**Kick-off: six-axis collaborative robot arm for an inspection cell**

Our inspection customers measure parts by hand beside the line. They need a six-axis collaborative arm that carries a laser line scanner round a part while people work next to it. We plan 3,000 a year. It is a mid-priced product: cost counts, but a cell that stands still costs the customer more.

**Targets**
- Payload 5 kg at the tool face, scanner included. Reach 850 mm from the base axis to the tool face.
- Every joint turns 360° either way, at 180°/s.
- Repeatability ±0.1 mm.
- Arm, mounting and scanner together at most 26 kg.
- Supply 48 V from our existing control box, about 200 W on average, with an RS-485 bus.
- IP54.
- The arm must notice contact with a person. No single fault may keep a joint moving.
- When power fails at standstill, every joint holds the full load and the tool sinks no more than 20 mm. A joint can be freed by hand.

**Fits**
- Table: four M8 threads on a 178 mm circle, with T-slots beside them. Fixtures need the arm's own mounting face at least 120 mm above the table.
- Tool face: ISO 9409-1-50-4-M6. Tools need 12 or 24 V at 0.5 A on an eight-pin M8 socket.
- Scanner: 165 x 62 x 92 mm, 1.2 kg, set at 45° to the tool axis. It has four M5 threads on 68 x 36 mm and two 4 mm pin holes at (20, 18) and (-20, -18) from their middle. Its three cables come from the cell, with moulded M8 and M12 plugs.

**Means**
We are a medium-sized machine builder with turning, milling, sheet metal, welding and assembly. Foundries, forges, moulders, extruders, stampers, rubber firms, printing bureaus, board assemblers and the usual drive and bearing suppliers are within reach.

---

**What the shoulder has to lift**

I start with the worst pose: arm level and straight, with the wrist turned so that the tool face lies furthest out. With links of 425 and 392.25 mm and wrist steps of 94.65 and 82.3 mm, the tool face is 425 + 392 + √(94.65² + 82.3²) = 943 mm from the shoulder axis. Five kilograms there make 5 x 9.81 x 0.943 = 46 N m. I estimate the arm's own weight at 56 N m, with large joints of about 3.7 kg and small ones of 1.2 kg. The shoulder must hold 102 N m all day, and the scanner's overhang adds about one more.

The first wrist joint carries much less. The scanner's centre lies 134 mm beyond the tool face, or up to 240 mm from that joint's axis, and takes 2.8 N m. The other loads bring the sum to just under 9 N m.

So I draw two joint sizes, three of each. One size throughout would be simpler, but three large joints in the wrist add 7.5 kg at about 0.84 m. That is 62 N m more, and 164 N m is beyond even the large joint's peak. Six different sizes would save some mass and split two runs of 9,000 housings a year into six of 3,000.

**Gear, motor and encoder**

A planetary gear with 3 arc minutes of play moves the tool 0.8 mm at 943 mm, so ±0.1 mm rules it out. I take hollow strain wave gears with a crossed roller bearing, 101 to 1: size 25 for the large joints and size 14 for the small. At 180°/s the motor turns at 30 x 101 = 3,030 rpm.

The large motor gives 1.7 N m, so 1.7 x 101 x 0.65 = 112 N m at the joint. The gear's average limit of 108 N m sets the rating, with a peak of 150. The small motor gives 0.25 x 101 x 0.65 = 16 N m against a gear limit of 11, with a peak of 28. A 17-bit ring on each output reads steps of 360/131,072°, or 0.045 mm at full stretch.

**Holding without power**

A spring-applied friction brake would hold at any angle, but its coil must lift the whole clamping force, where a pin's solenoid works against a 0.5 N spring. I use a spring-loaded 5 mm pin that drops between the four arms of a star on the motor shaft. The star sits between friction linings, so a hard stop slips and spares the gear. In the large joint, 142 N x 0.4 x 2 faces x 14.55 mm = 1.65 N m, or 167 N m at the output. Set within 10%, it holds at least 150. With the gear's losses it slips at 282 N m at most, and the gear's limit is 284. Those 2 N m rest on an assumed efficiency: the slip is to be measured at the output and, if higher, shimmed down, as the shoulder needs only 102.

The price is a drop. Four arms let the motor turn up to 90°, which is 0.9° at the joint. At full stretch the shoulder then drops the tool by 15 mm, the elbow by 8 and the first wrist joint by 2: 25 mm if all three stand at their worst place at once. Then the linings slip as they catch the load. At the shoulder the gear's losses leave 102 x 0.65 = 66 N m against the 150 that they hold, which adds 15 x 66/(150 - 66) = 12 mm and makes it about 37.

**Seams that close from outside**

A joint's output side is closed by its own gear, so no screw can be driven from inside. Each output flange is therefore a 5 mm spigot with keyholes. Hexagon screws are started in the neighbour's recess, their heads pass the keyholes, and a twist of 9° (12° on the small size) brings them over the slots. A spanner reaches them through a 4.1 mm gap, and a radial M2.5 screw locks the twist.

Ten M4 at 3 N m clamp with about 37.5 kN. At a friction of 0.15 and 49.5 mm radius they hold 278 N m, well over the 150 peak. A brake slipping at its upper limit slightly exceeds that, so the lock screw is the reserve. At the same tightening the twelve M4 between gear and output flange hold only 260 N m. They must be class 12.9 at 4 N m, which gives 347, and a stop that hard is to be tested.

A split PTFE ring under a rubber band covers each gap. O-rings seal the gear, and foam gaskets seal the caps.

**Links**

The upper arm is drawn tube, 86 x 4 mm. A 75 mm tube of the same wall would match the forearm but has 35% less bending stiffness, and this tube sits where the moment is largest. At 150 N m the bored end of the 86 mm tube sees 8 MPa. The flanges are bonded into it, each backed by a spring pin.

A cast elbow bend sets the forearm 121 mm beside the upper arm. That leaves 41 mm between the bare tubes, and ISO 13854 asks 25 for fingers. A hand needs 100, so the elbow's force there must be limited to what ISO/TS 15066 allows. The forearm is 75 x 3 mm tube.

The riser is a 150 mm tube, 17 mm thick so that M8 threads fit in its wall, on a 12 mm plate. Together they stand 135 mm high.

**Wires and the scanner's conduit**

Only a 48 V pair and a data pair pass through the hollow axles. They are held on both sides of each joint, by a tie or by the foot's cable gland, so they twist in between and not at the plugs. At 200 W the base feed carries 4.2 A in 1 mm² wire.

The scanner's cables can't follow: the wrist axle's liner is 9.1 mm wide and an M12 plug does not pass. They run outside in conduit, 1,110 mm of it over the wrist and 1,640 mm down to the table, held by a steel hook on the scanner bracket.

**Making 3,000 a year**

- Housings and elbow bend are gravity die cast in A356. Milling 18,000 hollow bodies from solid wastes most of each block, and pressure die casting suits their thick screw rings badly. Our shop ages wrought alloys only, so the castings stay as cast, and I make their threads more than two diameters deep.
- Heat-sink plates are thin and even, so they are pressure die cast in A380, with the bearing seat bored.
- Foot, flanges and riser are turned from 6061-T6. The scanner bracket is sawn from its own extrusion and milled.
- Caps are moulded in PP. Brake stars, pressure washers and guards are stamped, and the conduit hook is laser cut and bent.
- Gears, motors, bearings, encoders, solenoids, linings and fittings are bought.

**Building and opening it**

Stator, web bearing and gear go into the housing first. The shaft, front bearing and output flange follow, then rotor, brake stack and encoder disc. Heat-sink plate, board, encoder ring and guard close the joint. The arm is built upward from the foot, with the wires threaded at each seam and plugged under the open caps. In service, a cap gives access to the board and the brake's knob. New brake linings mean warming and pulling off the encoder disc.

**Check against the brief**

- Payload: holding isn't shown yet. By calculation without the conduit, it takes 102 to 103 N m against 108 at the shoulder and 9 against 11 at the wrist. The shoulder's margin is only about 5% on an estimated weight, and the conduit's weight takes part of it. At the wrist the conduit's pull, up to 10 N on a lever of 0.2 m, can use up the whole margin of 2 N m. With the conduit on, both are to be summed from weighed parts and tested; past either limit, the conduit must hang from a balancer or the links be lightened. The gears' nominal life is for 67 and 7.8 N m at 2,000 rpm, so their life here is to be worked out from the inspection cycle. The tilting load on the main bearings is to be confirmed with the gears' supplier.
- Reach: met, 900 mm against 850 with the tool pointing straight out.
- Speed: the gearing gives 180°/s; at full load it is to be tested.
- Travel: missed in the cell. All six joints and their wires are laid out for ±360°, but the shoulder axis is only 224 mm above the table, so the 425 mm upper arm can't swing through below. The elbow stops at an estimated ±160°, where the wrist meets the base, and in some wrist poses the scanner can meet the forearm. A taller riser is no cure, as the elbow would then meet the riser, so I have to ask the buyer: does the travel that is left cover the inspection paths?
- Conduit: wound a full turn, it bends on an estimated 25 mm at the wrist and 35 mm at the elbow, tighter than it likes, and it can be caught between links. This stays open: its loops must be redrawn to keep its allowed radius and clear the links, or the buyer asked for narrower travel.
- Repeatability: to be tested.
- Mass: met, an estimated 23 kg against 26.
- Supply: 48 V and RS-485 met; average power to be tested.
- IP54: to be tested.
- Contact: sensed from motor current, without a torque sensor; to be tested.
- Single fault: two processors per joint can each stop it; to be tested.
- Power failure: the holding torque is met, 150 N m against 102 at the shoulder and 28 against 9 at the wrist. The sink is missed: about 37 mm at full stretch against 20, and the pin's drop time comes on top. Six arms on each star would still leave 37 x 4/6 = 25 mm, so the spring-applied friction brake that I passed over must replace pin and star, set to the same torque. The sink with it, its room, its coil's power and what its weight takes from the shoulder's margin are then to be checked. Freeing a joint by hand works, but only with its cap off. The new brake needs a hand release too, and each cap a plugged opening over it, so that someone pinned by the arm is freed without tools while a helper holds it up, as a freed joint lets it fall; the plug joins the IP54 test.
- Table, tool face and scanner fits: met, with M8 holes on 178 mm, a 50-4-M6 face, and the scanner's 68 x 36 mm, pins and 45°. The mounting face is 135 mm up against 120.
- Tool supply: laid out for 0.6 A; to be tested.
- Cost: not costed.

The model below still has pin brakes and closed caps. Neither may go into production like that, nor before the buyer has answered the question about travel.

design.py (build123d, millimetres) builds the pieces and their assembly, and ends with product, the parts list, where each made piece names the folder of its shop programs. Part 1 of 3:

FILE: design.py
"""Six-axis collaborative arm, 5 kg and 850 mm, on a riser, with a laser scanner."""

from functools import cache
from math import acos, atan2, copysign, cos, degrees, dist, hypot, pi, radians, sin, tan
from types import SimpleNamespace

from build123d import *


# ---------------------------------------------------------------- axes and links
SHOULDER_HEIGHT = 89.159
UPPER_ARM = 425
FOREARM = 392.25
WRIST_OFFSET = 109.15
TOOL_REACH = 82.3
POSE = {"base": 0, "shoulder": 1, "elbow": -72, "wrist 1": -12, "wrist 2": -55.5, "wrist 3": 137}  # from the upright arm
TRAVEL, SPEED, RATIO, PAYLOAD = 360, 180, 101, 5

# ---------------------------------------------------------------- fits and threads
SLIP, PRESS, BOND = 0.03, 0.03, 0.025  # on the radius
BEARING_PLAY, DOWEL_GRIP = 0.012, 0.006  # on the radius: an H7 seat, an m6 pin
LEAD_IN, END_PLAY = 0.5, 0.3
PITCH = {2.5: 0.45, 3: 0.5, 4: 0.7, 5: 0.8, 6: 1, 8: 1.25}
CLEARANCE = {3: 3.4, 4: 4.5, 5: 5.5, 6: 6.6, 8: 8.5}
HEAD = {2.5: 4.5, 3: 5.5, 4: 7, 5: 8.5, 6: 10, 8: 13}
HEXAGON_HEAD = {3: (5.5, 2), 4: (7, 2.8), 5: (8, 3.5)}
CAPTIVE_WASHER = {3: (6, 0.6), 4: (8, 0.8)}  # ISO 10644 type S
WASHER_M6 = (6.4, 12, 1.6)  # ISO 7089
KEY = {2.5: 2, 3: 2.5, 4: 3, 5: 4, 6: 5, 8: 6}
TAP_RUN_OUT = 1.6  # pitches of drilled hole under a thread
CORE_DRAFT = 1.5

# ---------------------------------------------------------------- seams: a spigot with keyholes in a recess with hexagon screws
SPIGOT, LIP = 5, 3
COLLAR_GAP, COLLAR = 0.1, 2.4
NOSE, NOSE_STEP = 6.5, 1.7  # a spanner passes between collar and nose
SLIDE_RING_T, SLIDE_SLIT, BAND_T, BAND_GRIP = 0.8, 0.4, 1.5, 0.6
COLLAR_RIM, SLIDE_PLAY = 1.4, 0.1  # the slide ring runs on a step of the collar
PORT_STEP = 0.3
LOCK_M, LOCK_HOLE, LOCK_DEPTH, LOCK_SEAT, LOCK_SINK = 2.5, 2.6, 4.6, 6, 0.8  # radial screw that locks the twist

# ---------------------------------------------------------------- joint modules: z from the output face to the cap, x toward the port
GASKET_T, GASKET_SQUEEZE = 2, 0.65  # closed-cell foam
CAP_WALL, CAP_TAPER, BEAD_H, BEAD_OUT, WELL_D = 2, 2.5, 3.2, 1.4, 6.6
SLEEVE_WALL, POST_D, POST_THREAD, LEAD_SLOT, LEAD_BLOCK = 3.2, 7, 7, 10, 3
AIR_GAP, MAGNET_OVERHANG, SLOTS, POLES = 0.6, 2, 18, 20
STAR_T, STAR_ARMS, STAR_TIP_W = 1, 4, 2
LINING_T, PRESSURE_T, SHIM_T, SHAFT_FLAT, TAIL_L, CLUTCH_TO_PLATE = 1, 1, 0.5, 0.8, 8, 9.5
SPRING_TURNS, SPRING_WAVES, SPRING_SET = 2, 3, 0.25
DISC_T, DISC_HUB, DISC_BOND, LINE_PITCH = 0.5, 2.5, 0.015, 0.08  # motor encoder on the shaft's end
PLATE_T, BOSS_H, BOSS_D, WINDOW_D, BUS_NOTCH = 4, 7, 7, 7, 14
BOARD_GAP, PAD_T, PAD_POCKET, PAD_RIM = 1, 2, 0.6, 1.6
BOARD_T, GUARD_T, GUARD_ARM_W, BOARD_STANDOFF = 1.6, 1, 7, 10
TONGUE_W, TONGUE_H, TONGUE_HEAD, TONGUE_BEND_R, TONGUE_AT = 5, 9, (6, 1.5), 1, 270  # the guard's tongues for cable ties
LINER_T, LINER_PROUD, LINER_GRIP = 0.5, 0.5, 0.05
SOLENOID_D, SOLENOID_H, SOLENOID_M, PIN_D, PIN_STROKE, ARMATURE_D, ARMATURE_TOP = 12, 18, 8, 5, 2.7, 6.5, 10
PIN_SPRING_D, PIN_SPRING_L, PIN_PAST, STEM_D, KNOB_D, KNOB_T, KNOB_GAP = 4, 6, 0.3, 2.5, 8, 3, 2
COIL_LEADS_AT, COIL_NOTCH_W, COIL_NOTCH_DEPTH = -90, 5, 4  # the board's notch for the solenoid's leads
READER_H, READER_GAP, READER_INSET = 2.6, 0.4, 3  # output encoder's reader
RING_LOW, RING_T, RING_HUB, SET_SCREW_M = BOARD_GAP + BOARD_T + READER_H + READER_GAP, 2, 4, 2.5  # output encoder


def module(**sizes):
    """A module's sizes, with the levels that follow from its stack of parts."""
    s = SimpleNamespace(**sizes)
    s.spigot_r = s.r - LIP
    s.nose_r = s.r - NOSE_STEP
    s.seat_z = s.gear_z + s.gear_len
    s.floor_z = s.seat_z + s.web
    s.stator_z = s.floor_z + 1 + s.coil_h
    s.rotor_top = s.stator_z + s.stack + MAGNET_OVERHANG
    s.clutch_z = s.rotor_top + s.shoulder_h
    s.star_z = s.clutch_z + LINING_T
    s.pressure_z = s.star_z + STAR_T + LINING_T
    s.thrust_z = s.clutch_z - PRESSURE_T
    s.spring_z = s.thrust_z - s.spring_h
    s.shim_z = s.spring_z - SHIM_T
    s.flat_z = s.thrust_z - s.spring_h / 2
    s.tail_z = s.clutch_z + TAIL_L
    s.plate_z = s.clutch_z + CLUTCH_TO_PLATE
    s.board_z = s.plate_z + BOSS_H
    s.parts_z = s.board_z + BOARD_T
    s.guard_z = s.parts_z + BOARD_STANDOFF
    s.axle_top = s.guard_z - 2 * LINER_PROUD
    s.front_z = s.gear_z - s.bearing[2] - END_PLAY
    s.hub_z = s.front_z - 0.5
    s.clip_z = s.pressure_z + PRESSURE_T
    s.code_r = s.code_lines * LINE_PITCH / (2 * pi)
    s.sleeve_r = s.stator_r + SLEEVE_WALL
    s.bearing_seat_r = s.bearing[1] / 2 + BEARING_PLAY
    s.lip_r = s.bearing[1] / 2 - 1.5
    s.coil_r = s.stator_r - s.stator_rim + 1
    s.lead_r = s.sleeve_r + 2.4
    s.board_r = s.spigot_r - 0.6
    s.race_r = s.bearing[0] / 2 + 0.16 * (s.bearing[1] - s.bearing[0])
    s.axle_r = s.axle_bearing[0] / 2
    s.axle_seat_r = (s.axle_bearing[1] - 0.016) / 2  # N7
    s.seam_angles = [side + a for side in (90, 270) for a in s.seam_spread]
    s.gear_angles = [(k + 0.5) * 360 / s.gear_screws for k in range(s.gear_screws)]
    s.port_plane = Plane((s.port, 0, s.axis), x_dir=(0, 0, 1), z_dir=(1, 0, 0))
    s.rim_plane = Plane(Pos(0, 0, s.axis + s.rim) * Rot(0, -s.rim_slant, 0))
    s.cap_plane = s.rim_plane.offset(GASKET_T - GASKET_SQUEEZE)
    return s


LARGE = module(
    name="Large", r=58, axis=65.35, port=70.5, blend=12, seam=7.5, rim=37.5, rim_slant=21,
    cap_top=70.5, cap_slant=9, crown=4, cap_edge=12, cap_rib=0, cap_screw_r=50, cap_posts={40: 25, 140: 15, 220: 15, 320: 25},
    m=4, seam_r=49.5, seam_spread=(-60, -30, 0, 30, 60), seam_screw=16, seam_thread=10, keyhole=8.6, twist=9, port_bore=43,
    gear_size=25, rated=108, peak=150, gear_r=55, gear_z=8, gear_len=34, ring_len=24, hat_t=3,
    spline_r=42.5, spline_len=9, tooth_r=31, wave_bore=14.5, roller=4.2,
    gear_screws=12, gear_screw_r=51, gear_screw=35, gear_thread=12.1, out_screw_r=38.5, out_screw=16, out_seat=-0.5,
    seat_seal=(79, 1.5), flange_seal=(66, 1.5), seal_groove=(2, 1.2),
    bearing=(40, 52, 7), axle_bearing=(17, 26, 5), axle_bore=7, web=8.5, pocket=28, sill_h=3.5,
    stator_r=42.5, stack=16, coil_h=5.5, stator_rim=2.2, gap_r=31.5, rotor_bore=25.5, motor_torque=1.7, torque_constant=0.13,
    shaft_grip=0.02, shoulder_h=0, tail_r=12.5, star_root=(17.3, 3.2, 8), pin_r=28, circlip=(23.9, 1.2, 3),
    wave_spring=(26, 33, 0.4, 4, 142), spring_h=2.5, lining_r=16.5, tongues=(3.5, 46),
    code_lines=1500, ring_r=19, posts=(60, 120, 205, 300), solenoid_at=180, leads_at=243, reader_at=20, ring_reader_at=90,
    wire_z=122, motor_lead=("AWG16 {} PTFE", 13, 75),  # crest of the wires under the cap; wire, amps and length
    bridge=(25, 280, 22, 16),  # radius, angle, length and width of the transistors' field
    sockets={"port power": (34, 22), "port data": (34, -20), "axle power": (33, 68), "axle data": (31, 112), "motor": (46, 280), "brake": (44, 158)},
    power_pins=(2, 1),  # plus and minus, as moulded on an XT30
    tails={"port power": 36, "port data": 50, "axle power": 48, "axle data": 60, "brake": 32},  # free wire from each plug to its tie or coil
)
SMALL = module(
    name="Small", r=37.5, axis=53, port=41.65, blend=6, seam=8, rim=26.5, rim_slant=19,
    cap_top=57, cap_slant=0, crown=1, cap_edge=7, cap_rib=0.4, cap_screw_r=30, cap_posts={60: 20, 180: 20, 300: 20},
    m=3, seam_r=30, seam_spread=(-45, -15, 15, 45), seam_screw=14, seam_thread=6.8, keyhole=6.8, twist=12, port_bore=25,
    gear_size=14, rated=11, peak=28, gear_r=35, gear_z=6.5, gear_len=23.5, ring_len=15, hat_t=2.5,
    spline_r=25, spline_len=7, tooth_r=17.6, wave_bore=7, roller=2.8,
    gear_screws=8, gear_screw_r=32, gear_screw=22, gear_thread=7.8, out_screw_r=22, out_screw=12, out_seat=-0.5,
    seat_seal=(55, 1), flange_seal=(36, 1), seal_groove=(1.5, 0.8),
    bearing=(17, 26, 5), axle_bearing=(12, 21, 5), axle_bore=5, web=7, pocket=17, sill_h=2.5,
    stator_r=25, stack=8, coil_h=4, stator_rim=1.6, gap_r=17.5, rotor_bore=13, motor_torque=0.25, torque_constant=0.09,
    shaft_grip=0.012, shoulder_h=3, tail_r=8.5, star_root=(12.2, 2.5, 6), pin_r=22, circlip=(16.2, 1, 2.3),
    wave_spring=(17.6, 23, 0.2, 3.3, 38), spring_h=2, lining_r=11.5, tongues=(3, 29.5),
    code_lines=1300, ring_r=15, posts=(80, 160, 280), solenoid_at=210, leads_at=240, reader_at=55, ring_reader_at=90,
    wire_z=98, motor_lead=("AWG22 {} silicone", 2, 60),
    bridge=(17.5, 270, 15, 10),
    sockets={"port power": (27, 30), "port data": (26, -25), "axle power": (26, 84), "axle data": (19, 112), "motor": (29.3, 270), "brake": (26.5, 160)},
    power_pins=(1, 2),
    tails={"port power": 32, "port data": 36, "axle power": 40, "axle data": 42, "brake": 26},
)

# ---------------------------------------------------------------- foot, tubes, elbow and tool flange
FOOT_D, FOOT_T, FOOT_BOLT_R, FOOT_FLOOR = 149, 12, 66, 2.5
FOOT_H = SHOULDER_HEIGHT - LARGE.axis
BOLT_ANGLES = (45, 135, 225, 315)
SKIRT_TOP, BOLT_SEAT, BOLT_SEAT_D, SCALLOP_R = 17, 10, 15, 25
SCALLOP_AT = FOOT_BOLT_R - BOLT_SEAT_D / 2 + SCALLOP_R
FOOT_PIN_D, FOOT_PIN_DEPTH, FOOT_PIN_ANGLES = 8, 6, (90, 270)
FOOT_PIN = (FOOT_PIN_D, 3 * FOOT_PIN_DEPTH)
GLAND_M, GLAND_Z, GLAND_SEAT, GLAND_FLATS, GLAND_L, ARM_CABLE_D = 14, 10.5, 56.5, 17, 22, 8
GLAND_NOTCH = 44  # a socket or a spanner's whole head turns in it
EARTH_R, EARTH_SEAT, EARTH_BAY, EARTH_THREAD, EARTH_RING_T = 46, 11, 12, 7, 0.8
TUBE_D, TUBE_BORE, TUBE_FLANGE, TUBE_FILLET, TUBE_NECK, TUBE_SINK_D, TUBE_SINK = 86, 78, 3.5, 2, 6, 7.5, 2
TUBE_SEAT, TUBE_PLUG, TUBE_PLUG_BORE = 78.5, 25, 68  # the flanges' plugs are bonded and pinned in the tube
TUBE_L = UPPER_ARM - 2 * (LARGE.port + TUBE_NECK)
BEND_DEPTH = LARGE.port + SMALL.axis + SMALL.port - WRIST_OFFSET
BEND_REACH, BEND_SPIGOT, BEND_RING = 66, 25, 19
BEND_ROWS = [  # a round section each: its inner and outer point (along the forearm, depth), and the wall
    ((58, 6), (-58, 6), 5), ((58, 9), (-57, 26), 5), ((58.5, 12.5), (-47, 52), 4.5), ((60, 15), (-24, 73), 4.5),
    ((62, 16.3), (6, 87.5), 4.5), ((64, 16.8), (38, 94.3), 5.5), ((BEND_REACH, 17), (BEND_REACH, 95), 10)]
BEND_BORE, FOREARM_BORE, FOREARM_SEAT = 58, 69, 69.5
FOREARM_SPIGOT_R = FOREARM_SEAT / 2 - 2 * BOND
CROSS_PIN, CROSS_PIN_Z, CROSS_PIN_AT = (4, 6), 11, 270  # on top of the forearm, from each end of its tube
CROSS_PIN_WALL, CROSS_PIN_SLOT, CROSS_PIN_DEPTH = 0.5, 0.5, CROSS_PIN[1] + 0.2  # ISO 13337 in blind holes
FOREARM_TUBE_L = FOREARM - SMALL.port - SMALL.seam - BEND_REACH
END_SPIGOT, END_BORE_R, END_WALL = 22, 20, 5.7
TOOL_H = TOOL_REACH - SMALL.axis
# ISO 9409-1-50-4-M6
TOOL_SPIGOT_D, TOOL_SPIGOT_H, TOOL_RECESS_D, TOOL_RECESS_H, TOOL_BOLT_R, TOOL_THREAD, TOOL_PIN_D = 63, 6.5, 31.5, 6.2, 25, 8, 6
TOOL_LEDGE, TOOL_FLOOR, TOOL_FLOOR_R, TOOL_BOARD_R, TOOL_SCREW_R, TOOL_SCREW_THREAD = 16, 19.5, 17, 24.4, 21, 5.2
TOOL_SCREW_ANGLES = (90, 270)
TOOL_RELIEF_R, TOOL_RELIEF_W, TOOL_RELIEF, TOOL_LAND = 19.4, 8, 1.2, 21  # the ledge's relief, and degrees from a screw to its end's centre
TOOL_PLUGS = {"power": (-9.5, -8, 90), "data": (-18, -2, 90), "socket": (6, -11, 0)}  # x, y and the way each faces
TOOL_TIE_Y, TOOL_TIE_HOLE, TOOL_TIE_PITCH = 6.5, 3, 7
SOCKET_M, SOCKET_Z, SOCKET_SEAT, SOCKET_SEAT_W, SOCKET_L, SOCKET_NUT, SOCKET_OUT = 8, 12.5, 35.5, 12, 8, 2.5, 7.5

# ---------------------------------------------------------------- riser, scanner and conduit
RISER_D, RISER_BORE, RISER_H, RISER_THREAD = 150, 116, 135, 18
RISER_PLATE_D, RISER_PLATE_T, ANCHOR_R, ANCHOR_ANGLES = 205, 12, 89, (0, 90, 180, 270)
RISER_SINK_D, RISER_SINK = 14, 8.2
BRACKET_W, BRACKET_L, BRACKET_PLATE, BRACKET_WEB, BRACKET_PILOT, BRACKET_ANGLE = 55, 56, 9.6, 10, 4, 45
SOLE_L, SOLE_T, SOLE_DROP, SOLE_SHIFT, SOLE_HOLES = 82, 6, 55, 51, (68, 36)
TOOL_PIN, SOLE_PIN, SOLE_PINS = (TOOL_PIN_D, 12), (4, 10), ((20, 18), (-20, -18))
DIAMOND_GRIP, DIAMOND_PLAY = 0.01, 0.004  # on the radius: the second pin's p6 shank and g6 head
DIAMOND_LAND, DIAMOND_W = 1, 3  # that head's lands, and its width toward the first pin
SADDLE_X, SADDLE_SIZE, SADDLE_PITCH, SADDLE_EAR = 24, (30, 14, 6), 21, 2
SCANNER, SCANNER_SHIFT, SCANNER_COVER, SCANNER_SEAM = (165, 62, 92), 38, 5, 0.6
SCANNER_SOCKETS = {"power": 57, "trigger": 41, "data": 23}
CONDUIT_D, CONDUIT_BORE = 28.5, 21  # corrugated conduit NW 23
LOOP_D, LOOP_BORE = 22, 16  # NW 17 over the wrist, as NW 23 can't be wound round its 75 mm housings
HOLDER_W, HOLDER_RISE, STRAP_T, STRAP_TEETH = 20, 20, 2.5, 60
STRAPS = ((258, -20, 8), (150, -5, 45))  # along the forearm, turn round it, and the holder's swivel
HOLDER_WALL, HOLDER_COLLAR, CLIP_W, CLIP_RISE, CLIP_AT, CLIP_TURN = 4, 8, 40, 30, (453, 120), -21
FITTING_D, FITTING_L, FITTING_M, FITTING_STUB, FITTING_BORE, FITTING_NUT = 38, 26, 25, 7, 19, (30, 4.5)  # thread M25 x 1.5, EN 60423
FITTING_HEXAGON, FITTING_NECK_D, FITTING_COLLAR = (34, 5), 30, 6
FITTING_BEND, FITTING_BEND_R, FITTING_TURN = 45, 20, 106  # an elbow leads the conduit off sideways, to wind round the wrist without a kink
ANCHOR_T, ANCHOR_W, ANCHOR_BEND_R, ANCHOR_BENDS, ANCHOR_LEG, ANCHOR_REACH, ANCHOR_DROP = 2, 14, 2, (82, 90), 14, 19, 36
ANCHOR_FOOT, ANCHOR_SCREWS, ANCHOR_EYE_D, ANCHOR_HOLE = 22, (9, 17), 33, FITTING_M + 0.3
FERRITE, FERRITE_PITCH = (36, 30, 30), 48
FOOT_TURN = -128

UP = (Align.CENTER, Align.CENTER, Align.MIN)
DOWN = (Align.CENTER, Align.CENTER, Align.MAX)
OUTWARD = (Align.MIN, Align.CENTER)
CUT = Mode.SUBTRACT
FLIP = Rot(180, 0, 0)


# ================================================================ shared features
def polar(r, angle, z=0):
    return (r * cos(radians(angle)), r * sin(radians(angle)), z)


def round_about(r, angles, z=0, turn=Location()):
    """Places on a circle, each with its x outward."""
    return [Rot(0, 0, a) * Pos(r, 0, z) * turn for a in angles]


def chamfered(corners):
    """The points of a closed outline whose corners are (r, z) or (r, z, chamfer)."""
    points = []
    for before, corner, after in zip(corners[-1:] + corners, corners, corners[1:] + corners[:1]):
        if len(corner) == 2:
            points.append(corner)
            continue
        r, z, size = corner
        for other in (before, after):
            share = size / dist((r, z), other[:2])
            points.append((r + (other[0] - r) * share, z + (other[1] - z) * share))
    return points


def half_section(corners):
    with BuildSketch(Plane.XZ) as sketch:
        Polygon(*chamfered(corners), align=None)
    return sketch.sketch


def ring_section(inner, outer, low, high):
    return half_section([(inner, low), (outer, low), (outer, high), (inner, high)])


def turned(section):
    with BuildPart() as piece:
        revolve(section, Axis.Z)
    return piece.part


def drafted(r, height, angle=CORE_DRAFT):
    """The radius of a cone that widens from r over height."""
    return r + height * tan(radians(angle))


def tapped_holes(places, m, depth):
    with Locations(*places):
        Cylinder(m / 2, depth, align=DOWN, mode=CUT)
        Cylinder((m - PITCH[m]) / 2, depth + TAP_RUN_OUT * PITCH[m], align=DOWN, mode=CUT)


def plain_holes(places, d, depth):
    with Locations(*places):
        Cylinder(d / 2, depth, align=DOWN, mode=CUT)


def seal_groove(s, seal, low):
    middle, (width, depth) = sum(seal) / 2, s.seal_groove
    revolve(ring_section(middle - width / 2, middle + width / 2, low, low + depth), Axis.Z, mode=CUT)


def lock_place(r):
    return Pos(r, 0, -SPIGOT / 2) * Rot(0, 90, 0)


def seam_recess(s, at=Location()):
    """The female half of a seam: recess, ring of threads and the lock screw's seat."""
    mouth = [(0, -SPIGOT), (s.spigot_r, -SPIGOT), (s.spigot_r, -0.3), (s.spigot_r + 0.3, 0), (0, 0)]
    add(at * turned(half_section(mouth)), mode=CUT)
    tapped_holes([at * p for p in round_about(s.seam_r, s.seam_angles, -SPIGOT)], s.m, s.seam_thread)
    with Locations(at * lock_place(s.r - LOCK_SINK)):
        Cylinder(LOCK_SEAT / 2, 6, align=UP, mode=CUT)
        Cylinder(LOCK_HOLE / 2, LIP, align=DOWN, mode=CUT)


def spigot_corners(s):
    return [(s.spigot_r - SLIP, -SPIGOT, LEAD_IN), (s.spigot_r - SLIP, COLLAR_GAP), (s.r, COLLAR_GAP, 0.3), (s.r, COLLAR_RIM, 0.2)]


def keyholes(s):
    with BuildSketch(Plane.XY.offset(-SPIGOT)) as slots:
        for a in s.seam_angles:
            with BuildLine(mode=Mode.PRIVATE):
                way = CenterArc((0, 0), s.seam_r, a, s.twist)
            SlotArc(way, CLEARANCE[s.m])
            with Locations(polar(s.seam_r, a + s.twist)):
                Circle(s.keyhole / 2)
    extrude(slots.sketch, SPIGOT + COLLAR, dir=(0, 0, 1), mode=CUT)
    tapped_holes([lock_place(s.spigot_r)], LOCK_M, LOCK_DEPTH)


# ================================================================ housings
# The shop ages wrought alloys only: the castings stay as cast, without T6, so their screws go about two diameters deep or more
def housing_skin(s, stock=0):
    """Barrel and port with their blend; stock stands on the three end faces."""
    with BuildPart() as skin:
        with Locations((0, 0, s.axis)):
            Cylinder(s.r, 4 * s.r, rotation=(0, 0, 180))
        with BuildSketch(s.port_plane.offset(-s.port)):
            Circle(s.r - PORT_STEP)
        extrude(amount=2 * s.r)
        fillet([e for e in skin.edges() if e.geom_type not in (GeomType.CIRCLE, GeomType.LINE)], s.blend)
        split(bisect_by=s.port_plane.offset(stock), keep=Keep.BOTTOM)
        split(bisect_by=s.rim_plane.offset(stock), keep=Keep.BOTTOM)
        split(bisect_by=Plane.XY.offset(NOSE - stock))
    return skin.part


def housing_pocket(s):
    """The cast room round the motor's sleeve, between the plate's posts, with the slot for the motor's leads."""
    top, depth, floor = 2 * s.axis + 10, s.pocket, s.plate_z + 1 - s.pocket
    wall_r = drafted(s.spigot_r - 1.4, -depth)
    with BuildPart() as pocket:
        inner = drafted(s.sleeve_r, depth)
        corners = [(inner, floor, 1), (wall_r, floor, 1), (s.spigot_r - 1.4, s.plate_z + 1), (drafted(s.spigot_r - 1.4, top - s.plate_z, 0.7), top), (0, top), (0, s.plate_z + 1), (s.sleeve_r, s.plate_z + 1)]
        revolve(half_section(corners), Axis.Z)
        with BuildSketch(Plane.XY.offset(floor)):
            with Locations(*round_about(s.stator_r, s.posts)):
                Rectangle(s.r - s.stator_r, 2 * drafted(POST_D / 2, depth), align=OUTWARD)
        extrude(amount=depth, taper=CORE_DRAFT, mode=CUT)
        with BuildSketch(Plane.XY.offset(s.plate_z + 2)) as slot:
            with Locations(*round_about(s.stator_r - 6, [s.leads_at])):
                Rectangle(SLEEVE_WALL + 8.5, LEAD_SLOT, align=OUTWARD)
        extrude(slot.sketch, s.plate_z + 2 - s.stator_z - s.stack, dir=(0, 0, -1), taper=CORE_DRAFT)
    return pocket.part


def port_throat(s):
    """The cast bore of the port, open to the motor's pocket above the web."""
    with BuildPart() as throat:
        with Locations(s.port_plane.offset(-s.port)):
            Cone(drafted(s.port_bore, SPIGOT - s.port), drafted(s.port_bore, SPIGOT + 30), s.port + 30, align=UP)
        sill = s.seat_z + s.gear_thread + s.sill_h  # covers the gear's screws
        barrel = [(0, 0), (s.r - 1.2, 0), (s.r - 1.2, sill), (s.sleeve_r + 1, sill + 1), (s.sleeve_r + 1, 3 * s.axis), (0, 3 * s.axis)]
        add(Rot(0, 0, 180) * turned(half_section(barrel)), mode=CUT)
    return throat.part


def housing(s):
    bearing_w = s.bearing[2]
    bores = [
        (0, 0), (s.gear_r + 0.3, 0), (s.gear_r + 0.3, NOSE), (s.gear_r, NOSE + 0.3), (s.gear_r, s.seat_z), (s.bearing_seat_r, s.seat_z, LEAD_IN),
        (s.bearing_seat_r, s.seat_z + bearing_w), (s.lip_r, s.seat_z + bearing_w), (s.lip_r, s.floor_z), (s.coil_r, s.floor_z), (s.coil_r, s.stator_z),
        (s.stator_r + BOND, s.stator_z), (s.stator_r + BOND, s.plate_z, LEAD_IN), (s.spigot_r, s.plate_z), (s.spigot_r, 3 * s.axis), (0, 3 * s.axis)]
    with BuildPart() as body:
        add(housing_skin(s))
        add(housing_pocket(s), mode=CUT)
        add(port_throat(s), mode=CUT)
        revolve(half_section(bores), Axis.Z, mode=CUT)
        revolve(ring_section(s.nose_r, 2 * s.r, 0, s.seam), Axis.Z, mode=CUT)
        seal_groove(s, s.seat_seal, s.seat_z)
        tapped_holes(round_about(s.gear_screw_r, s.gear_angles, s.seat_z, FLIP), s.m, s.gear_thread)
        tapped_holes(round_about(s.cap_screw_r, s.posts, s.plate_z), 3, POST_THREAD)
        seam_recess(s, s.port_plane.location)
    return body.part


def make_large_housing():
    return housing(LARGE)


def make_small_housing():
    return housing(SMALL)


# ================================================================ caps and seals
def cap_dome(s, inset=0):
    """The cap's tapered skirt and crowned top, or the room inset under them."""
    with BuildSketch(Plane.XZ) as above:
        with BuildLine():
            crown = Bezier((0, 0), (s.r, 0), (2 * s.r, -4 * s.crown))
            Polyline(crown @ 1, (2 * s.r, s.r), (0, s.r), crown @ 0)
        make_face()
    with BuildPart() as dome:
        with Locations((0, 0, s.axis)):
            Cone(s.r + 1 - inset, drafted(s.r + 1 - inset, -80, CAP_TAPER), 80, align=UP)
        add(Pos(0, 0, s.axis + s.cap_top - inset) * Rot(0, -s.cap_slant, 0) * turned(above.sketch), mode=CUT)
        fillet(dome.faces().sort_by(Axis.Z)[-1].edges().sort_by(SortBy.LENGTH)[-1], s.cap_edge - inset)
    return dome.part


def cap_seats(s):
    """Where the cap rests on its standoffs."""
    return [Pos(polar(s.cap_screw_r, a, s.guard_z + GUARD_T + length)) for a, length in s.cap_posts.items()]


def cap_skin(s):
    with BuildPart() as skin:
        with Locations((0, 0, s.axis + s.rim)):
            Cone(drafted(s.r + BEAD_OUT, 30, 1), drafted(s.r + BEAD_OUT, -30, 1), 60)
        split(bisect_by=s.cap_plane.offset(BEAD_H), keep=Keep.BOTTOM)
        fillet(skin.faces().sort_by(Axis.Z)[-1].edges(), 0.9)
        add(cap_dome(s))
        if s.cap_rib:  # up the skirt's long side
            with Locations(Pos(-s.r - 1, 0, s.axis) * Rot(0, CAP_TAPER, 0)):
                Cone(2 * s.cap_rib, s.cap_rib / 2, s.cap_top - s.cap_edge - 2, align=UP)
        split(bisect_by=s.cap_plane)
        with Locations(*cap_seats(s)):
            Cylinder(CLEARANCE[3] / 2, CAP_WALL, align=UP, mode=CUT)
            with Locations((0, 0, CAP_WALL)):
                Cone(WELL_D / 2, drafted(WELL_D / 2, 15, 2), 15, align=UP, mode=CUT)
    return skin.part


def cap_room(s):
    with BuildPart() as room:
        add(cap_dome(s, CAP_WALL))
        with Locations(*cap_seats(s)):
            Cone(WELL_D / 2 + CAP_WALL, drafted(WELL_D / 2 + CAP_WALL, 15, 2), 15, align=UP, mode=CUT)
    return room.part


def cap(s):
    with BuildPart() as shell:
        add(cap_skin(s))
        add(cap_room(s), mode=CUT)
    return shell.part


def make_large_cap():
    return cap(LARGE)


def make_small_cap():
    return cap(SMALL)


def gasket_ovals(s):
    """Half axes of the gasket's outline and of its opening."""
    return [(r / cos(radians(s.rim_slant)), r) for r in (s.r + 0.6, s.spigot_r + 0.4)]


def cap_gasket(s):
    outline, opening = gasket_ovals(s)
    with BuildPart() as gasket:
        with BuildSketch():
            Ellipse(*outline)
            Ellipse(*opening, mode=CUT)
        extrude(amount=GASKET_T)
    return gasket.part


def make_large_cap_gasket():
    return cap_gasket(LARGE)


def make_small_cap_gasket():
    return cap_gasket(SMALL)


def slide_ring_sizes(s):
    return s.nose_r, s.nose_r + SLIDE_RING_T, COLLAR_RIM + SLIDE_PLAY, s.seam


def slide_ring(s):
    """Split, so that it opens over the barrel and the band closes it on both nose and collar."""
    with BuildPart() as ring:
        revolve(ring_section(*slide_ring_sizes(s)), Axis.Z)
        Box(s.r, SLIDE_SLIT, s.seam, align=(Align.MIN, Align.CENTER, Align.MIN), mode=CUT)
    return ring.part


def seam_band_sizes(s):
    """Before it is stretched on."""
    inner = s.nose_r + SLIDE_RING_T - BAND_GRIP
    return inner, inner + BAND_T, COLLAR + 0.3, s.seam


def make_large_slide_ring():
    return slide_ring(LARGE)


def make_small_slide_ring():
    return slide_ring(SMALL)


def make_large_seam_band():
    return turned(ring_section(*seam_band_sizes(LARGE)))


def make_small_seam_band():
    return turned(ring_section(*seam_band_sizes(SMALL)))


# ================================================================ output flange, hollow axle and motor shaft
def output_flange_corners(s):
    boss_r, pilot_z = s.spline_r + 1.2, s.gear_z + 2
    return [
        (s.axle_r, -SPIGOT, 0.3), *spigot_corners(s), (s.nose_r, COLLAR_RIM), (s.nose_r, COLLAR, 0.1),
        (boss_r, COLLAR), (boss_r, pilot_z), (s.spline_r, pilot_z, 0.3), (s.spline_r, s.gear_z),
        (s.bearing_seat_r, s.gear_z, LEAD_IN), (s.bearing_seat_r, s.front_z), (s.lip_r, s.front_z), (s.lip_r, s.hub_z), (s.axle_r, s.hub_z, 0.2)]


def output_flange(s):
    with BuildPart() as flange:
        revolve(half_section(output_flange_corners(s)), Axis.Z)
        keyholes(s)
        seal_groove(s, s.flange_seal, s.gear_z - s.seal_groove[1])
        plain_holes(round_about(s.out_screw_r, s.gear_angles, s.gear_z), CLEARANCE[s.m], s.gear_z + SPIGOT)
        plain_holes(round_about(s.out_screw_r, s.gear_angles, s.out_seat), 2 * s.m, SPIGOT)
    return flange.part


def make_large_output_flange():
    return output_flange(LARGE)


def make_small_output_flange():
    return output_flange(SMALL)


def hollow_axle_corners(s):
    tube_r, shoulder_z = s.axle_r + 0.5, s.plate_z + 1 - END_PLAY
    return [
        (s.axle_bore, -SPIGOT, 0.4), (s.axle_r + PRESS, -SPIGOT, 0.3), (s.axle_r + PRESS, s.hub_z), (tube_r, s.hub_z),
        (tube_r, shoulder_z), (s.axle_r, shoulder_z), (s.axle_r, s.axle_top, 0.3), (s.axle_bore, s.axle_top, 0.4)]


def make_large_hollow_axle():
    return turned(half_section(hollow_axle_corners(LARGE)))


def make_small_hollow_axle():
    return turned(half_section(hollow_axle_corners(SMALL)))


def axle_liner_sizes(s):
    """It stands out of both ends, so that the wires never touch the steel."""
    return s.axle_bore + LINER_GRIP - LINER_T, s.axle_bore + LINER_GRIP, -SPIGOT - LINER_PROUD, s.axle_top + LINER_PROUD


def make_large_axle_liner():
    return turned(ring_section(*axle_liner_sizes(LARGE)))


def make_small_axle_liner():
    return turned(ring_section(*axle_liner_sizes(SMALL)))


def motor_shaft_bore(s):
    """The seat for the wave generator: its radius, mouth and floor."""
    return (s.bearing[0] - s.shaft_grip) / 2, s.seat_z + s.bearing[2], s.shim_z - 3


def motor_shaft_corners(s, stock=0):
    (bore_r, nose_z, floor_z), through_r = motor_shaft_bore(s), s.axle_r + 1
    seat_r, collar_r, rotor_z = s.rotor_bore - BOND, s.rotor_bore + 1.5, s.stator_z - MAGNET_OVERHANG
    return [
        (bore_r - stock, nose_z, 0.4 + stock), (s.race_r, nose_z), (s.race_r, s.floor_z + 1), (collar_r, s.floor_z + 1, LEAD_IN), (collar_r, rotor_z),
        (seat_r, rotor_z), (seat_r, s.shim_z, LEAD_IN), (s.tail_r, s.shim_z), (s.tail_r, s.tail_z, 0.3),
        (through_r, s.tail_z, 0.2), (through_r, floor_z), (bore_r - stock, floor_z)]


def circlip_groove(s):
    """DIN 471: the groove's radius and its two flanks."""
    groove_d, thick, _ = s.circlip
    return groove_d / 2, s.clip_z - 0.1, s.clip_z + thick


def motor_shaft(s):
    groove_r, low, high = circlip_groove(s)
    with BuildPart() as shaft:
        revolve(half_section(motor_shaft_corners(s)), Axis.Z)
        revolve(ring_section(groove_r, s.tail_r, low, high), Axis.Z, mode=CUT)
        with Locations((0, SHAFT_FLAT - s.tail_r, s.flat_z)):  # drives both pressure washers and the encoder's disc
            Box(2 * s.tail_r, SHAFT_FLAT, s.tail_z - s.flat_z, align=(Align.CENTER, Align.MAX, Align.MIN), mode=CUT)
    return shaft.part


def make_large_motor_shaft():
    return motor_shaft(LARGE)


def make_small_motor_shaft():
    return motor_shaft(SMALL)


# ================================================================ brake star, heat-sink plate, boards and guard
def spoked_outline(hub_r, hub_round, arms):
    """Corners (x, y, radius) of a hub with arms. arms: for each angle, the corners of one side from root to tip."""
    corners, angles = [], sorted(arms)
    for a, following in zip(angles, [*angles[1:], angles[0] + 360]):
        corners += both_sides(arms[a], a)
        if following - a > 60:
            corners.append((*polar(hub_r + 1, (a + following) / 2)[:2], hub_round))
    return corners


def both_sides(side, angle):
    """Corners and their mirror images about a ray."""
    corners = [(x, -y, radius) for x, y, radius in side] + side[::-1]
    return [(*tuple(Vector(x, y).rotate(Axis.Z, angle))[:2], radius) for x, y, radius in corners]


def rounded_outline(corners):
    with BuildSketch() as sketch:
        Polygon(*[c[:2] for c in corners], align=None)
        for x, y, radius in corners:
            if radius:
                fillet(sketch.vertices().sort_by_distance((x, y, 0))[0], radius)
    return sketch.sketch


def star_outline(s):
    """Arms and hub spring, and share the strike through wide root radii: at top speed the large star takes 0.08 J with 650 N and 1100 MPa (yield 1450), its pin 430."""
    x, y, _ = s.star_root
    between = 180 / STAR_ARMS
    hub_arc = between - degrees(atan2(y, x) + acos(s.lining_r / hypot(x, y)))
    arm, corner_r = [s.star_root, (s.pin_r + PIN_D / 2, STAR_TIP_W / 2, 0.8)], s.lining_r / cos(radians(hub_arc))
    return [corner for a in range(0, 360, 360 // STAR_ARMS) for corner in (*both_sides(arm, a), (*polar(corner_r, a + between)[:2], s.lining_r))]


def star_bore(s):
    return 2 * s.tail_r + 0.2


def brake_star(s):
    with BuildPart() as star:
        extrude(rounded_outline(star_outline(s)), STAR_T)
        Hole(star_bore(s) / 2)
    return star.part


def make_large_brake_star():
    return brake_star(LARGE)


def make_small_brake_star():
    return brake_star(SMALL)


def pressure_washer_sizes(s):
    """Outer radius, bore's radius, and the distance of the bore's flat."""
    return s.lining_r + 0.5, star_bore(s) / 2, star_bore(s) / 2 - SHAFT_FLAT


def pressure_washer(s):
    outer, bore, flat = pressure_washer_sizes(s)
    with BuildPart() as washer:
        Cylinder(outer, PRESSURE_T, align=UP)
        with BuildSketch():
            Circle(bore)
            with Locations((0, -flat)):
                Rectangle(2 * bore, bore, align=(Align.CENTER, Align.MAX), mode=CUT)
        extrude(amount=PRESSURE_T, mode=CUT)
    return washer.part


def make_large_pressure_washer():
    return pressure_washer(LARGE)


def make_small_pressure_washer():
    return pressure_washer(SMALL)


def tongue_roots(s):
    """The radii at which the bends start: of the tongue over the axle, and of the one over the port's notch."""
    return s.tongues[0] + TONGUE_BEND_R + GUARD_T, s.tongues[1] - TONGUE_BEND_R - GUARD_T


def tongue_side(root, length):
    """One side of a tongue that lies flat; length counts outward, and 0 leaves only its root."""
    tip, neck = root + length, root + length - copysign(TONGUE_HEAD[1], length)
    return [(neck, TONGUE_W / 2, 0), (neck, TONGUE_HEAD[0] / 2, 0.4), (tip, TONGUE_HEAD[0] / 2, 1)] if length else [(root, TONGUE_W / 2, 0)]


def guard_outline(s, tongue=0):
    hub_r = s.ring_r - 0.5
    arms = {a: [(hub_r, GUARD_ARM_W / 2, 3), (s.cap_screw_r + 3.6, GUARD_ARM_W / 2, 3)] for a in s.cap_posts}
    return spoked_outline(hub_r, 12, arms | {0: [(hub_r, TONGUE_W / 2, 3), *tongue_side(tongue_roots(s)[1], tongue)]})


def guard_window(s, tongue=0):
    half = s.axle_bore + 2
    return both_sides([(-half, half, 3), (half, half, 3), (half, TONGUE_W / 2, 0.5), *tongue_side(tongue_roots(s)[0], -tongue)], TONGUE_AT)


def tie_tongue():
    """Bent up from a root that points along x; its head keeps the tie on."""
    outer = TONGUE_BEND_R + GUARD_T
    upright = rounded_outline(both_sides([(outer, TONGUE_W / 2, 0), *tongue_side(outer, TONGUE_H - outer)], 90))
    with BuildPart() as tongue:
        with BuildSketch(Plane.YZ):
            Rectangle(TONGUE_W, GUARD_T, align=(Align.CENTER, Align.MIN))
        revolve(axis=Axis((0, 0, outer), (0, -1, 0)), revolution_arc=90)
        extrude(Plane.YZ.offset(TONGUE_BEND_R) * upright, GUARD_T, dir=(1, 0, 0))
    return tongue.part


def encoder_guard(s):
    inner, outer = tongue_roots(s)
    with BuildPart() as guard:
        extrude(rounded_outline(guard_outline(s)), GUARD_T)
        extrude(rounded_outline(guard_window(s)), GUARD_T, dir=(0, 0, 1), mode=CUT)
        plain_holes(round_about(s.cap_screw_r, s.cap_posts, GUARD_T), CLEARANCE[3], GUARD_T)
        for root in (Pos(outer, 0, 0), *round_about(inner, [TONGUE_AT], 0, Rot(0, 0, 180))):
            add(root * tie_tongue())
    return guard.part


def make_large_encoder_guard():
    return encoder_guard(LARGE)


def make_small_encoder_guard():
    return encoder_guard(SMALL)


def wire_notches(s, z):
    """For the bus wires and the motor's leads, in the edge of plate and board."""
    with BuildSketch(Plane.XY.offset(z)) as notches:
        for angle, width in ((0, BUS_NOTCH), (s.leads_at, LEAD_SLOT)):
            with Locations(*round_about(s.sleeve_r - 1, [angle])):
                RectangleRounded(20, width, 3, align=OUTWARD)
    return notches.sketch


def bridge_place(s):
    return Rot(0, 0, s.bridge[1]) * Pos(s.bridge[0], 0, 0) * Rot(0, 0, 90)


def plate_casting(s):
    boss_r, bore_r = s.axle_bearing[1] / 2 + 2.2, s.axle_bearing[1] / 2 - 2.2
    with BuildPart() as casting:
        Cone(s.spigot_r - 0.2, drafted(s.spigot_r - 0.2, -PLATE_T, 3), PLATE_T, align=UP)
        extrude(wire_notches(s, PLATE_T), PLATE_T, dir=(0, 0, -1), taper=3, mode=CUT)
        with Locations(*round_about(s.cap_screw_r, s.cap_posts, PLATE_T)):
            Cone(drafted(BOSS_D / 2, BOSS_H - PLATE_T, 4), BOSS_D / 2, BOSS_H - PLATE_T, align=UP)
        with Locations((0, 0, PLATE_T)):
            Cone(boss_r, drafted(boss_r, PLATE_T + BOARD_GAP - BOSS_H, 4), BOSS_H - BOARD_GAP - PLATE_T, align=UP)
        with BuildSketch(Plane.XY.offset(PLATE_T)):
            with Locations(bridge_place(s)):
                RectangleRounded(*(size + 2 * PAD_RIM for size in s.bridge[2:]), 1.5 + PAD_RIM)
        extrude(amount=BOSS_H - BOARD_GAP - PLATE_T, taper=4)
        with BuildSketch(Plane.XY.offset(BOSS_H - BOARD_GAP)) as pocket:
            with Locations(bridge_place(s)):
                RectangleRounded(*s.bridge[2:], 1.5)
        extrude(pocket.sketch, PAD_POCKET, dir=(0, 0, -1), taper=4, mode=CUT)
        Cone(bore_r, drafted(bore_r, BOSS_H, 4), BOSS_H, align=UP, mode=CUT)
    return casting.part

def heat_sink_plate(s):
    seat_r, top = s.axle_seat_r, BOSS_H - BOARD_GAP
    with BuildPart() as plate:
        add(plate_casting(s))
        revolve(half_section([(0, 0), (seat_r - 1.2, 0), (seat_r - 1.2, 1), (seat_r, 1), (seat_r, top - 0.3), (seat_r + 0.3, top), (0, top)]), Axis.Z, mode=CUT)
        plain_holes(round_about(s.cap_screw_r, s.cap_posts, BOSS_H), 3, BOSS_H)
        plain_holes(round_about(s.cap_screw_r, s.posts, PLATE_T), CLEARANCE[3], PLATE_T)
        plain_holes(round_about(s.pin_r, [s.solenoid_at], PLATE_T), SOLENOID_M, PLATE_T)
        plain_holes(round_about(s.code_r, [s.reader_at], PLATE_T), WINDOW_D, PLATE_T)
    return plate.part


def make_large_heat_sink_plate():
    return heat_sink_plate(LARGE)


def make_small_heat_sink_plate():
    return heat_sink_plate(SMALL)


def pad_outline(s):
    length, width = (size / 2 - 0.2 for size in s.bridge[2:])
    return [(-length, -width, 1.5), (length, -width, 1.5), (length, width, 1.5), (-length, width, 1.5)]


def thermal_pad(s):
    """Soft ceramic-filled silicone gap pad, 3 W/m K, 50 Shore 00"""
    with BuildPart() as pad:
        extrude(rounded_outline(pad_outline(s)), PAD_T)
    return pad.part


def make_large_thermal_pad():
    return thermal_pad(LARGE)


def make_small_thermal_pad():
    return thermal_pad(SMALL)


def drive_board(s):
    with BuildPart() as board:
        Cylinder(s.board_r, BOARD_T, align=UP)
        extrude(wire_notches(s, 0), BOARD_T, mode=CUT)
        Hole(s.axle_r + 2.2)
        plain_holes(round_about(s.pin_r, [s.solenoid_at], BOARD_T), SOLENOID_D + 1, BOARD_T)
        with BuildSketch():  # the solenoid's leads pass here as the board is lowered
            with Locations(*round_about(s.pin_r, [s.solenoid_at], 0, Rot(0, 0, COIL_LEADS_AT))):
                RectangleRounded(SOLENOID_D / 2 + COIL_NOTCH_DEPTH, COIL_NOTCH_W, 1.5, align=OUTWARD)
        extrude(amount=BOARD_T, mode=CUT)
        plain_holes(round_about(s.cap_screw_r, s.cap_posts, BOARD_T), 3.2, BOARD_T)
    return board.part


def make_large_drive_board():
    return drive_board(LARGE)


def make_small_drive_board():
    return drive_board(SMALL)


def make_tool_board():
    with BuildPart() as board:
        Cylinder(TOOL_BOARD_R, BOARD_T, align=UP)
        plain_holes(round_about(TOOL_SCREW_R, TOOL_SCREW_ANGLES, BOARD_T), 2.7, BOARD_T)
        with Locations((0, TOOL_TIE_Y)), GridLocations(TOOL_TIE_PITCH, 0, 2, 1):  # for the tie that holds both pairs
            Hole(TOOL_TIE_HOLE / 2)
    return board.part


# ================================================================ foot, tubes, elbow and tool flange
def foot_corners():
    return [
        (0, -FOOT_H), (FOOT_D / 2, -FOOT_H, LEAD_IN), (FOOT_D / 2, FOOT_T - FOOT_H, LEAD_IN), (LARGE.r, SKIRT_TOP - FOOT_H), (LARGE.r, 0, 0.3),
        (LARGE.spigot_r, 0, 0.3), (LARGE.spigot_r, -SPIGOT), (LARGE.port_bore, -SPIGOT, LEAD_IN), (LARGE.port_bore, FOOT_FLOOR - FOOT_H), (0, FOOT_FLOOR - FOOT_H)]


GLAND_PLACE = Pos(-GLAND_SEAT, 0, GLAND_Z - FOOT_H) * Rot(0, -90, 0)
EARTH_PLACE = Pos(EARTH_R, 0, EARTH_SEAT - FOOT_H)


def make_foot():
    with BuildPart() as foot:
        revolve(half_section(foot_corners()), Axis.Z)
        with BuildSketch(Plane.XY.offset(BOLT_SEAT - FOOT_H)):  # scallops in the conical skirt, for the bolts' heads
            with Locations(*round_about(SCALLOP_AT, BOLT_ANGLES)):
                Circle(SCALLOP_R)
        extrude(amount=FOOT_H, mode=CUT)
        plain_holes(round_about(FOOT_BOLT_R, BOLT_ANGLES), CLEARANCE[8], FOOT_H)
        plain_holes(round_about(FOOT_BOLT_R, FOOT_PIN_ANGLES, -FOOT_H, FLIP), FOOT_PIN_D + SLIP, FOOT_PIN_DEPTH + 0.5)
        with Locations(GLAND_PLACE):
            Box(2 * FOOT_H, GLAND_NOTCH, GLAND_L, align=UP, mode=CUT)
        plain_holes([GLAND_PLACE], GLAND_M, GLAND_SEAT - LARGE.port_bore + 2)
        with BuildSketch(Plane(EARTH_PLACE)):  # bay for the earth screw, masked in anodising
            with Locations((-EARTH_BAY / 2, 0)):
                SlotCenterToCenter(EARTH_BAY, EARTH_BAY)
        extrude(amount=FOOT_H, mode=CUT)
        tapped_holes([EARTH_PLACE], 4, EARTH_THREAD)
        seam_recess(LARGE)
    return foot.part


def cross_pin_place(z, r=SMALL.r, angle=CROSS_PIN_AT):
    """On a tube's outside. The spring pins clock the axes at its ends parallel and back the two bonds; they give to the holes' scatter and stop on their floors."""
    return round_about(r, [angle], z, Rot(0, 90, 0))[0]


def cross_pin_holes(*places):
    plain_holes(places, CROSS_PIN[0], CROSS_PIN_DEPTH)


def seated_tube_corners(d, bore, seat, seat_l, length):
    """A drawn tube with a bored seat in each end."""
    end = [(bore / 2, seat_l + 1), (seat / 2, seat_l), (seat / 2, 0, LEAD_IN), (d / 2, 0, 0.3)]
    return end + [(r, length - z, *rest) for r, z, *rest in reversed(end)]


FLANGE_PIN, *UPPER_PINS = [cross_pin_place(z, TUBE_D / 2, 0) for z in (TUBE_NECK + CROSS_PIN_Z, CROSS_PIN_Z, TUBE_L - CROSS_PIN_Z)]


def upper_tube_corners():
    return seated_tube_corners(TUBE_D, TUBE_BORE, TUBE_SEAT, TUBE_PLUG + 1, TUBE_L)


def make_upper_tube():
    with BuildPart() as tube:
        revolve(half_section(upper_tube_corners()), Axis.Z)
        cross_pin_holes(*UPPER_PINS)
    return tube.part


def tube_flange_corners():
    plug_r, top = TUBE_SEAT / 2 - 2 * BOND, TUBE_NECK + TUBE_PLUG
    return [
        (TUBE_PLUG_BORE / 2, -SPIGOT, 1), *spigot_corners(LARGE)[:-1], (LARGE.r, TUBE_FLANGE, 0.3), (TUBE_D / 2, TUBE_FLANGE), (TUBE_D / 2, TUBE_NECK),
        (plug_r, TUBE_NECK), (plug_r, top, LEAD_IN), (TUBE_PLUG_BORE / 2, top, 1)]


def make_tube_flange():
    screws = round_about(LARGE.seam_r, LARGE.seam_angles, TUBE_FLANGE)
    with BuildPart() as flange:
        revolve(half_section(tube_flange_corners()), Axis.Z)
        fillet(flange.edges().sort_by_distance((0, TUBE_D / 2, TUBE_FLANGE))[0], TUBE_FILLET)
        plain_holes(screws, CLEARANCE[LARGE.m], TUBE_FLANGE + SPIGOT)
        plain_holes(screws, TUBE_SINK_D, TUBE_SINK)
        tapped_holes([lock_place(LARGE.spigot_r)], LOCK_M, LOCK_DEPTH)
        cross_pin_holes(FLANGE_PIN)
    return flange.part


BEND_NECK = Plane((BEND_REACH, 0, -BEND_DEPTH), x_dir=(0, 0, 1), z_dir=(1, 0, 0))
BEND_PIN, END_PIN = BEND_NECK.location * cross_pin_place(CROSS_PIN_Z), cross_pin_place(SMALL.seam + CROSS_PIN_Z)
TUBE_PINS = [cross_pin_place(z) for z in (CROSS_PIN_Z, FOREARM_TUBE_L - CROSS_PIN_Z)]


def bend_loft(hollow):
    with BuildPart() as bend:
        for inner, outer, wall in BEND_ROWS:
            a, b = Vector(inner[0], 0, -inner[1]), Vector(outer[0], 0, -outer[1])
            with BuildSketch(Plane((a + b) / 2, x_dir=a - b, z_dir=Vector(0, 1, 0).cross(a - b))):
                Circle((a - b).length / 2 - wall * hollow)
        loft()
    return bend.part


def bend_skin(stock=0, end_stock=0):
    mouth = BEND_ROWS[0][0][1]
    spigot_r = FOREARM_SPIGOT_R + stock
    with BuildPart() as skin:
        add(bend_loft(False))
        with Locations((0, 0, -mouth)):
            Cylinder(LARGE.r, mouth + end_stock, align=UP)
        add(BEND_NECK * turned(half_section([(0, 0), (spigot_r, 0), (spigot_r, BEND_SPIGOT + end_stock, LEAD_IN), (0, BEND_SPIGOT + end_stock)])))
    return skin.part


def bend_core(prints=15):
    """The room inside the bend, narrowed to a ring for the seam's threads."""
    with BuildPart() as core:
        add(bend_loft(True))
        split(bisect_by=Plane.XY.offset(-BEND_RING), keep=Keep.BOTTOM)
        fillet(core.faces().filter_by(Axis.Z).edges(), 3)
        with Locations((0, 0, prints)):
            Cylinder(LARGE.port_bore, prints + BEND_RING, align=DOWN)
        with Locations(BEND_NECK):
            Cylinder(BEND_BORE / 2, BEND_SPIGOT + prints, align=UP)
    return core.part


def make_elbow_bend():
    with BuildPart() as bend:
        add(bend_skin())
        add(bend_core(), mode=CUT)
        seam_recess(LARGE)
        cross_pin_holes(BEND_PIN)
    return bend.part


def forearm_tube_corners():
    return seated_tube_corners(2 * SMALL.r, FOREARM_BORE, FOREARM_SEAT, BEND_SPIGOT + 1, FOREARM_TUBE_L)


def make_forearm_tube():
    with BuildPart() as tube:
        revolve(half_section(forearm_tube_corners()), Axis.Z)
        cross_pin_holes(*TUBE_PINS)
    return tube.part


def forearm_end_corners():
    s, spigot_r, top = SMALL, FOREARM_SPIGOT_R, SMALL.seam + END_SPIGOT
    return [
        (END_BORE_R, -SPIGOT, 1), *spigot_corners(s), (s.nose_r, COLLAR_RIM), (s.nose_r, s.seam), (spigot_r, s.seam),
        (spigot_r, top, LEAD_IN), (spigot_r - END_WALL, top, LEAD_IN), (spigot_r - END_WALL, s.seam + 3), (END_BORE_R, s.seam + 3, 1)]


def make_forearm_end():
    with BuildPart() as end:
        revolve(half_section(forearm_end_corners()), Axis.Z)
        revolve(ring_section(SMALL.port_bore, SMALL.r, COLLAR, NOSE), Axis.Z, mode=CUT)  # room for the screws' heads
        keyholes(SMALL)
        cross_pin_holes(END_PIN)
    return end.part


def tool_flange_corners():
    s = SMALL
    return [
        (0, TOOL_RECESS_H - TOOL_H), (TOOL_RECESS_D / 2, TOOL_RECESS_H - TOOL_H), (TOOL_RECESS_D / 2, -TOOL_H, LEAD_IN), (TOOL_SPIGOT_D / 2, -TOOL_H, LEAD_IN),
        (TOOL_SPIGOT_D / 2, TOOL_SPIGOT_H - TOOL_H), (s.r, TOOL_SPIGOT_H - TOOL_H, 1), (s.r, 0, 0.3), (s.spigot_r, 0, 0.3), (s.spigot_r, -SPIGOT),
        (s.port_bore, -SPIGOT, LEAD_IN), (s.port_bore, -TOOL_LEDGE), (TOOL_FLOOR_R, -TOOL_LEDGE), (TOOL_FLOOR_R, -TOOL_FLOOR), (0, -TOOL_FLOOR)]


SOCKET_PLACE = Pos(SOCKET_SEAT, 0, -SOCKET_Z) * Rot(0, 90, 0)


def tool_reliefs():
    """Milled into the ledge, so that the board lies only on its bare rim and on a land round each screw."""
    with BuildSketch(Plane.XY.offset(-TOOL_LEDGE)) as reliefs:
        for a in TOOL_SCREW_ANGLES:
            with BuildLine(mode=Mode.PRIVATE):
                way = CenterArc((0, 0), TOOL_RELIEF_R, a + TOOL_LAND, 180 - 2 * TOOL_LAND)
            SlotArc(way, TOOL_RELIEF_W)
    return reliefs.sketch


def make_tool_flange():
    with BuildPart() as flange:
        revolve(half_section(tool_flange_corners()), Axis.Z)
        extrude(tool_reliefs(), TOOL_RELIEF, dir=(0, 0, -1), mode=CUT)
        seam_recess(SMALL)
        tapped_holes(round_about(TOOL_BOLT_R, BOLT_ANGLES, -TOOL_H, FLIP), 6, TOOL_THREAD)
        plain_holes([Pos(TOOL_BOLT_R, 0, -TOOL_H) * FLIP], TOOL_PIN_D, TOOL_RECESS_H)
        tapped_holes(round_about(TOOL_SCREW_R, TOOL_SCREW_ANGLES, -TOOL_LEDGE), 2.5, TOOL_SCREW_THREAD)
        plain_holes([SOCKET_PLACE], SOCKET_M, SOCKET_SEAT - SMALL.port_bore + 1)
        with Locations(SOCKET_PLACE):
            Box(SOCKET_SEAT_W, SMALL.r, SOCKET_L, align=UP, mode=CUT)
    return flange.part


# ================================================================ riser and scanner bracket
def riser_plate_corners():
    return [(RISER_BORE / 2, 0, LEAD_IN), (RISER_PLATE_D / 2, 0, LEAD_IN), (RISER_PLATE_D / 2, RISER_PLATE_T, 1), (RISER_BORE / 2, RISER_PLATE_T, LEAD_IN)]


def make_riser_plate():
    with BuildPart() as plate:
        revolve(half_section(riser_plate_corners()), Axis.Z)
        plain_holes(round_about(ANCHOR_R, ANCHOR_ANGLES, RISER_PLATE_T) + round_about(FOOT_BOLT_R, BOLT_ANGLES, RISER_PLATE_T), CLEARANCE[8], RISER_PLATE_T)
        plain_holes(round_about(FOOT_BOLT_R, BOLT_ANGLES, RISER_SINK), RISER_SINK_D, RISER_SINK)
        plain_holes(round_about(FOOT_BOLT_R, FOOT_PIN_ANGLES, RISER_PLATE_T), FOOT_PIN_D + SLIP, FOOT_PIN_DEPTH + 0.5)
    return plate.part


RISER_TUBE_L = RISER_H - RISER_PLATE_T


def riser_tube_corners():
    return [(RISER_BORE / 2, 0, LEAD_IN), (RISER_D / 2, 0, LEAD_IN), (RISER_D / 2, RISER_TUBE_L, LEAD_IN), (RISER_BORE / 2, RISER_TUBE_L, LEAD_IN)]


def riser_holes(angles):
    return round_about(FOOT_BOLT_R, angles, RISER_TUBE_L) + round_about(FOOT_BOLT_R, angles, 0, FLIP)


def make_riser_tube():
    with BuildPart() as tube:
        revolve(half_section(riser_tube_corners()), Axis.Z)
        tapped_holes(riser_holes(BOLT_ANGLES), 8, RISER_THREAD)
        plain_holes(riser_holes(FOOT_PIN_ANGLES), FOOT_PIN_D, 2 * FOOT_PIN_DEPTH)
    return tube.part


SOLE_PLACE = Rot(0, BRACKET_ANGLE, 0) * Pos(SOLE_SHIFT, 0, -SOLE_DROP)  # the middle of the face that the scanner is screwed to


def bracket_outline():
    """The extruded section (x, z): tool plate with a rib for the pilot, web and slanted sole."""
    half, web, rib = BRACKET_W / 2, BRACKET_WEB / 2, TOOL_RECESS_D / 2 + 1
    heel = -(SOLE_DROP - SOLE_T) / cos(radians(BRACKET_ANGLE))
    rise = web * tan(radians(BRACKET_ANGLE))
    sole = [(SOLE_PLACE * Pos(x * SOLE_L / 2, 0, z * SOLE_T)).position for x, z in ((-1, 1), (-1, 0), (1, 0), (1, 1))]
    return [
        (rib, BRACKET_PILOT), (-rib, BRACKET_PILOT), (-rib, 0), (-half, 0), (-half, -BRACKET_PLATE), (-web, -BRACKET_PLATE), (-web, heel + rise),
        *[(p.X, p.Z) for p in sole], (web, heel - rise), (web, -BRACKET_PLATE), (half, -BRACKET_PLATE), (half, 0), (rib, 0)]


def sole_holes(z=0):
    return [Pos(0, 0, z) * p for p in GridLocations(*SOLE_HOLES, 2, 2).local_locations]


def sole_pins(z=0):
    """Each with its x along the line through both."""
    return [Pos(x, y, z) * Rot(0, 0, degrees(atan2(y, x))) for x, y in SOLE_PINS]


def saddle_screws(x=0, z=0):
    return [Pos(x + side * SADDLE_PITCH / 2, 0, z) for side in (-1, 1)]


ANCHOR_PLACE = Plane((BRACKET_WEB / 2, 0, -ANCHOR_DROP), x_dir=(0, 0, 1), z_dir=(1, 0, 0)).location


def anchor_screws(z=0):
    return [Pos(-x, 0, z) for x in ANCHOR_SCREWS]
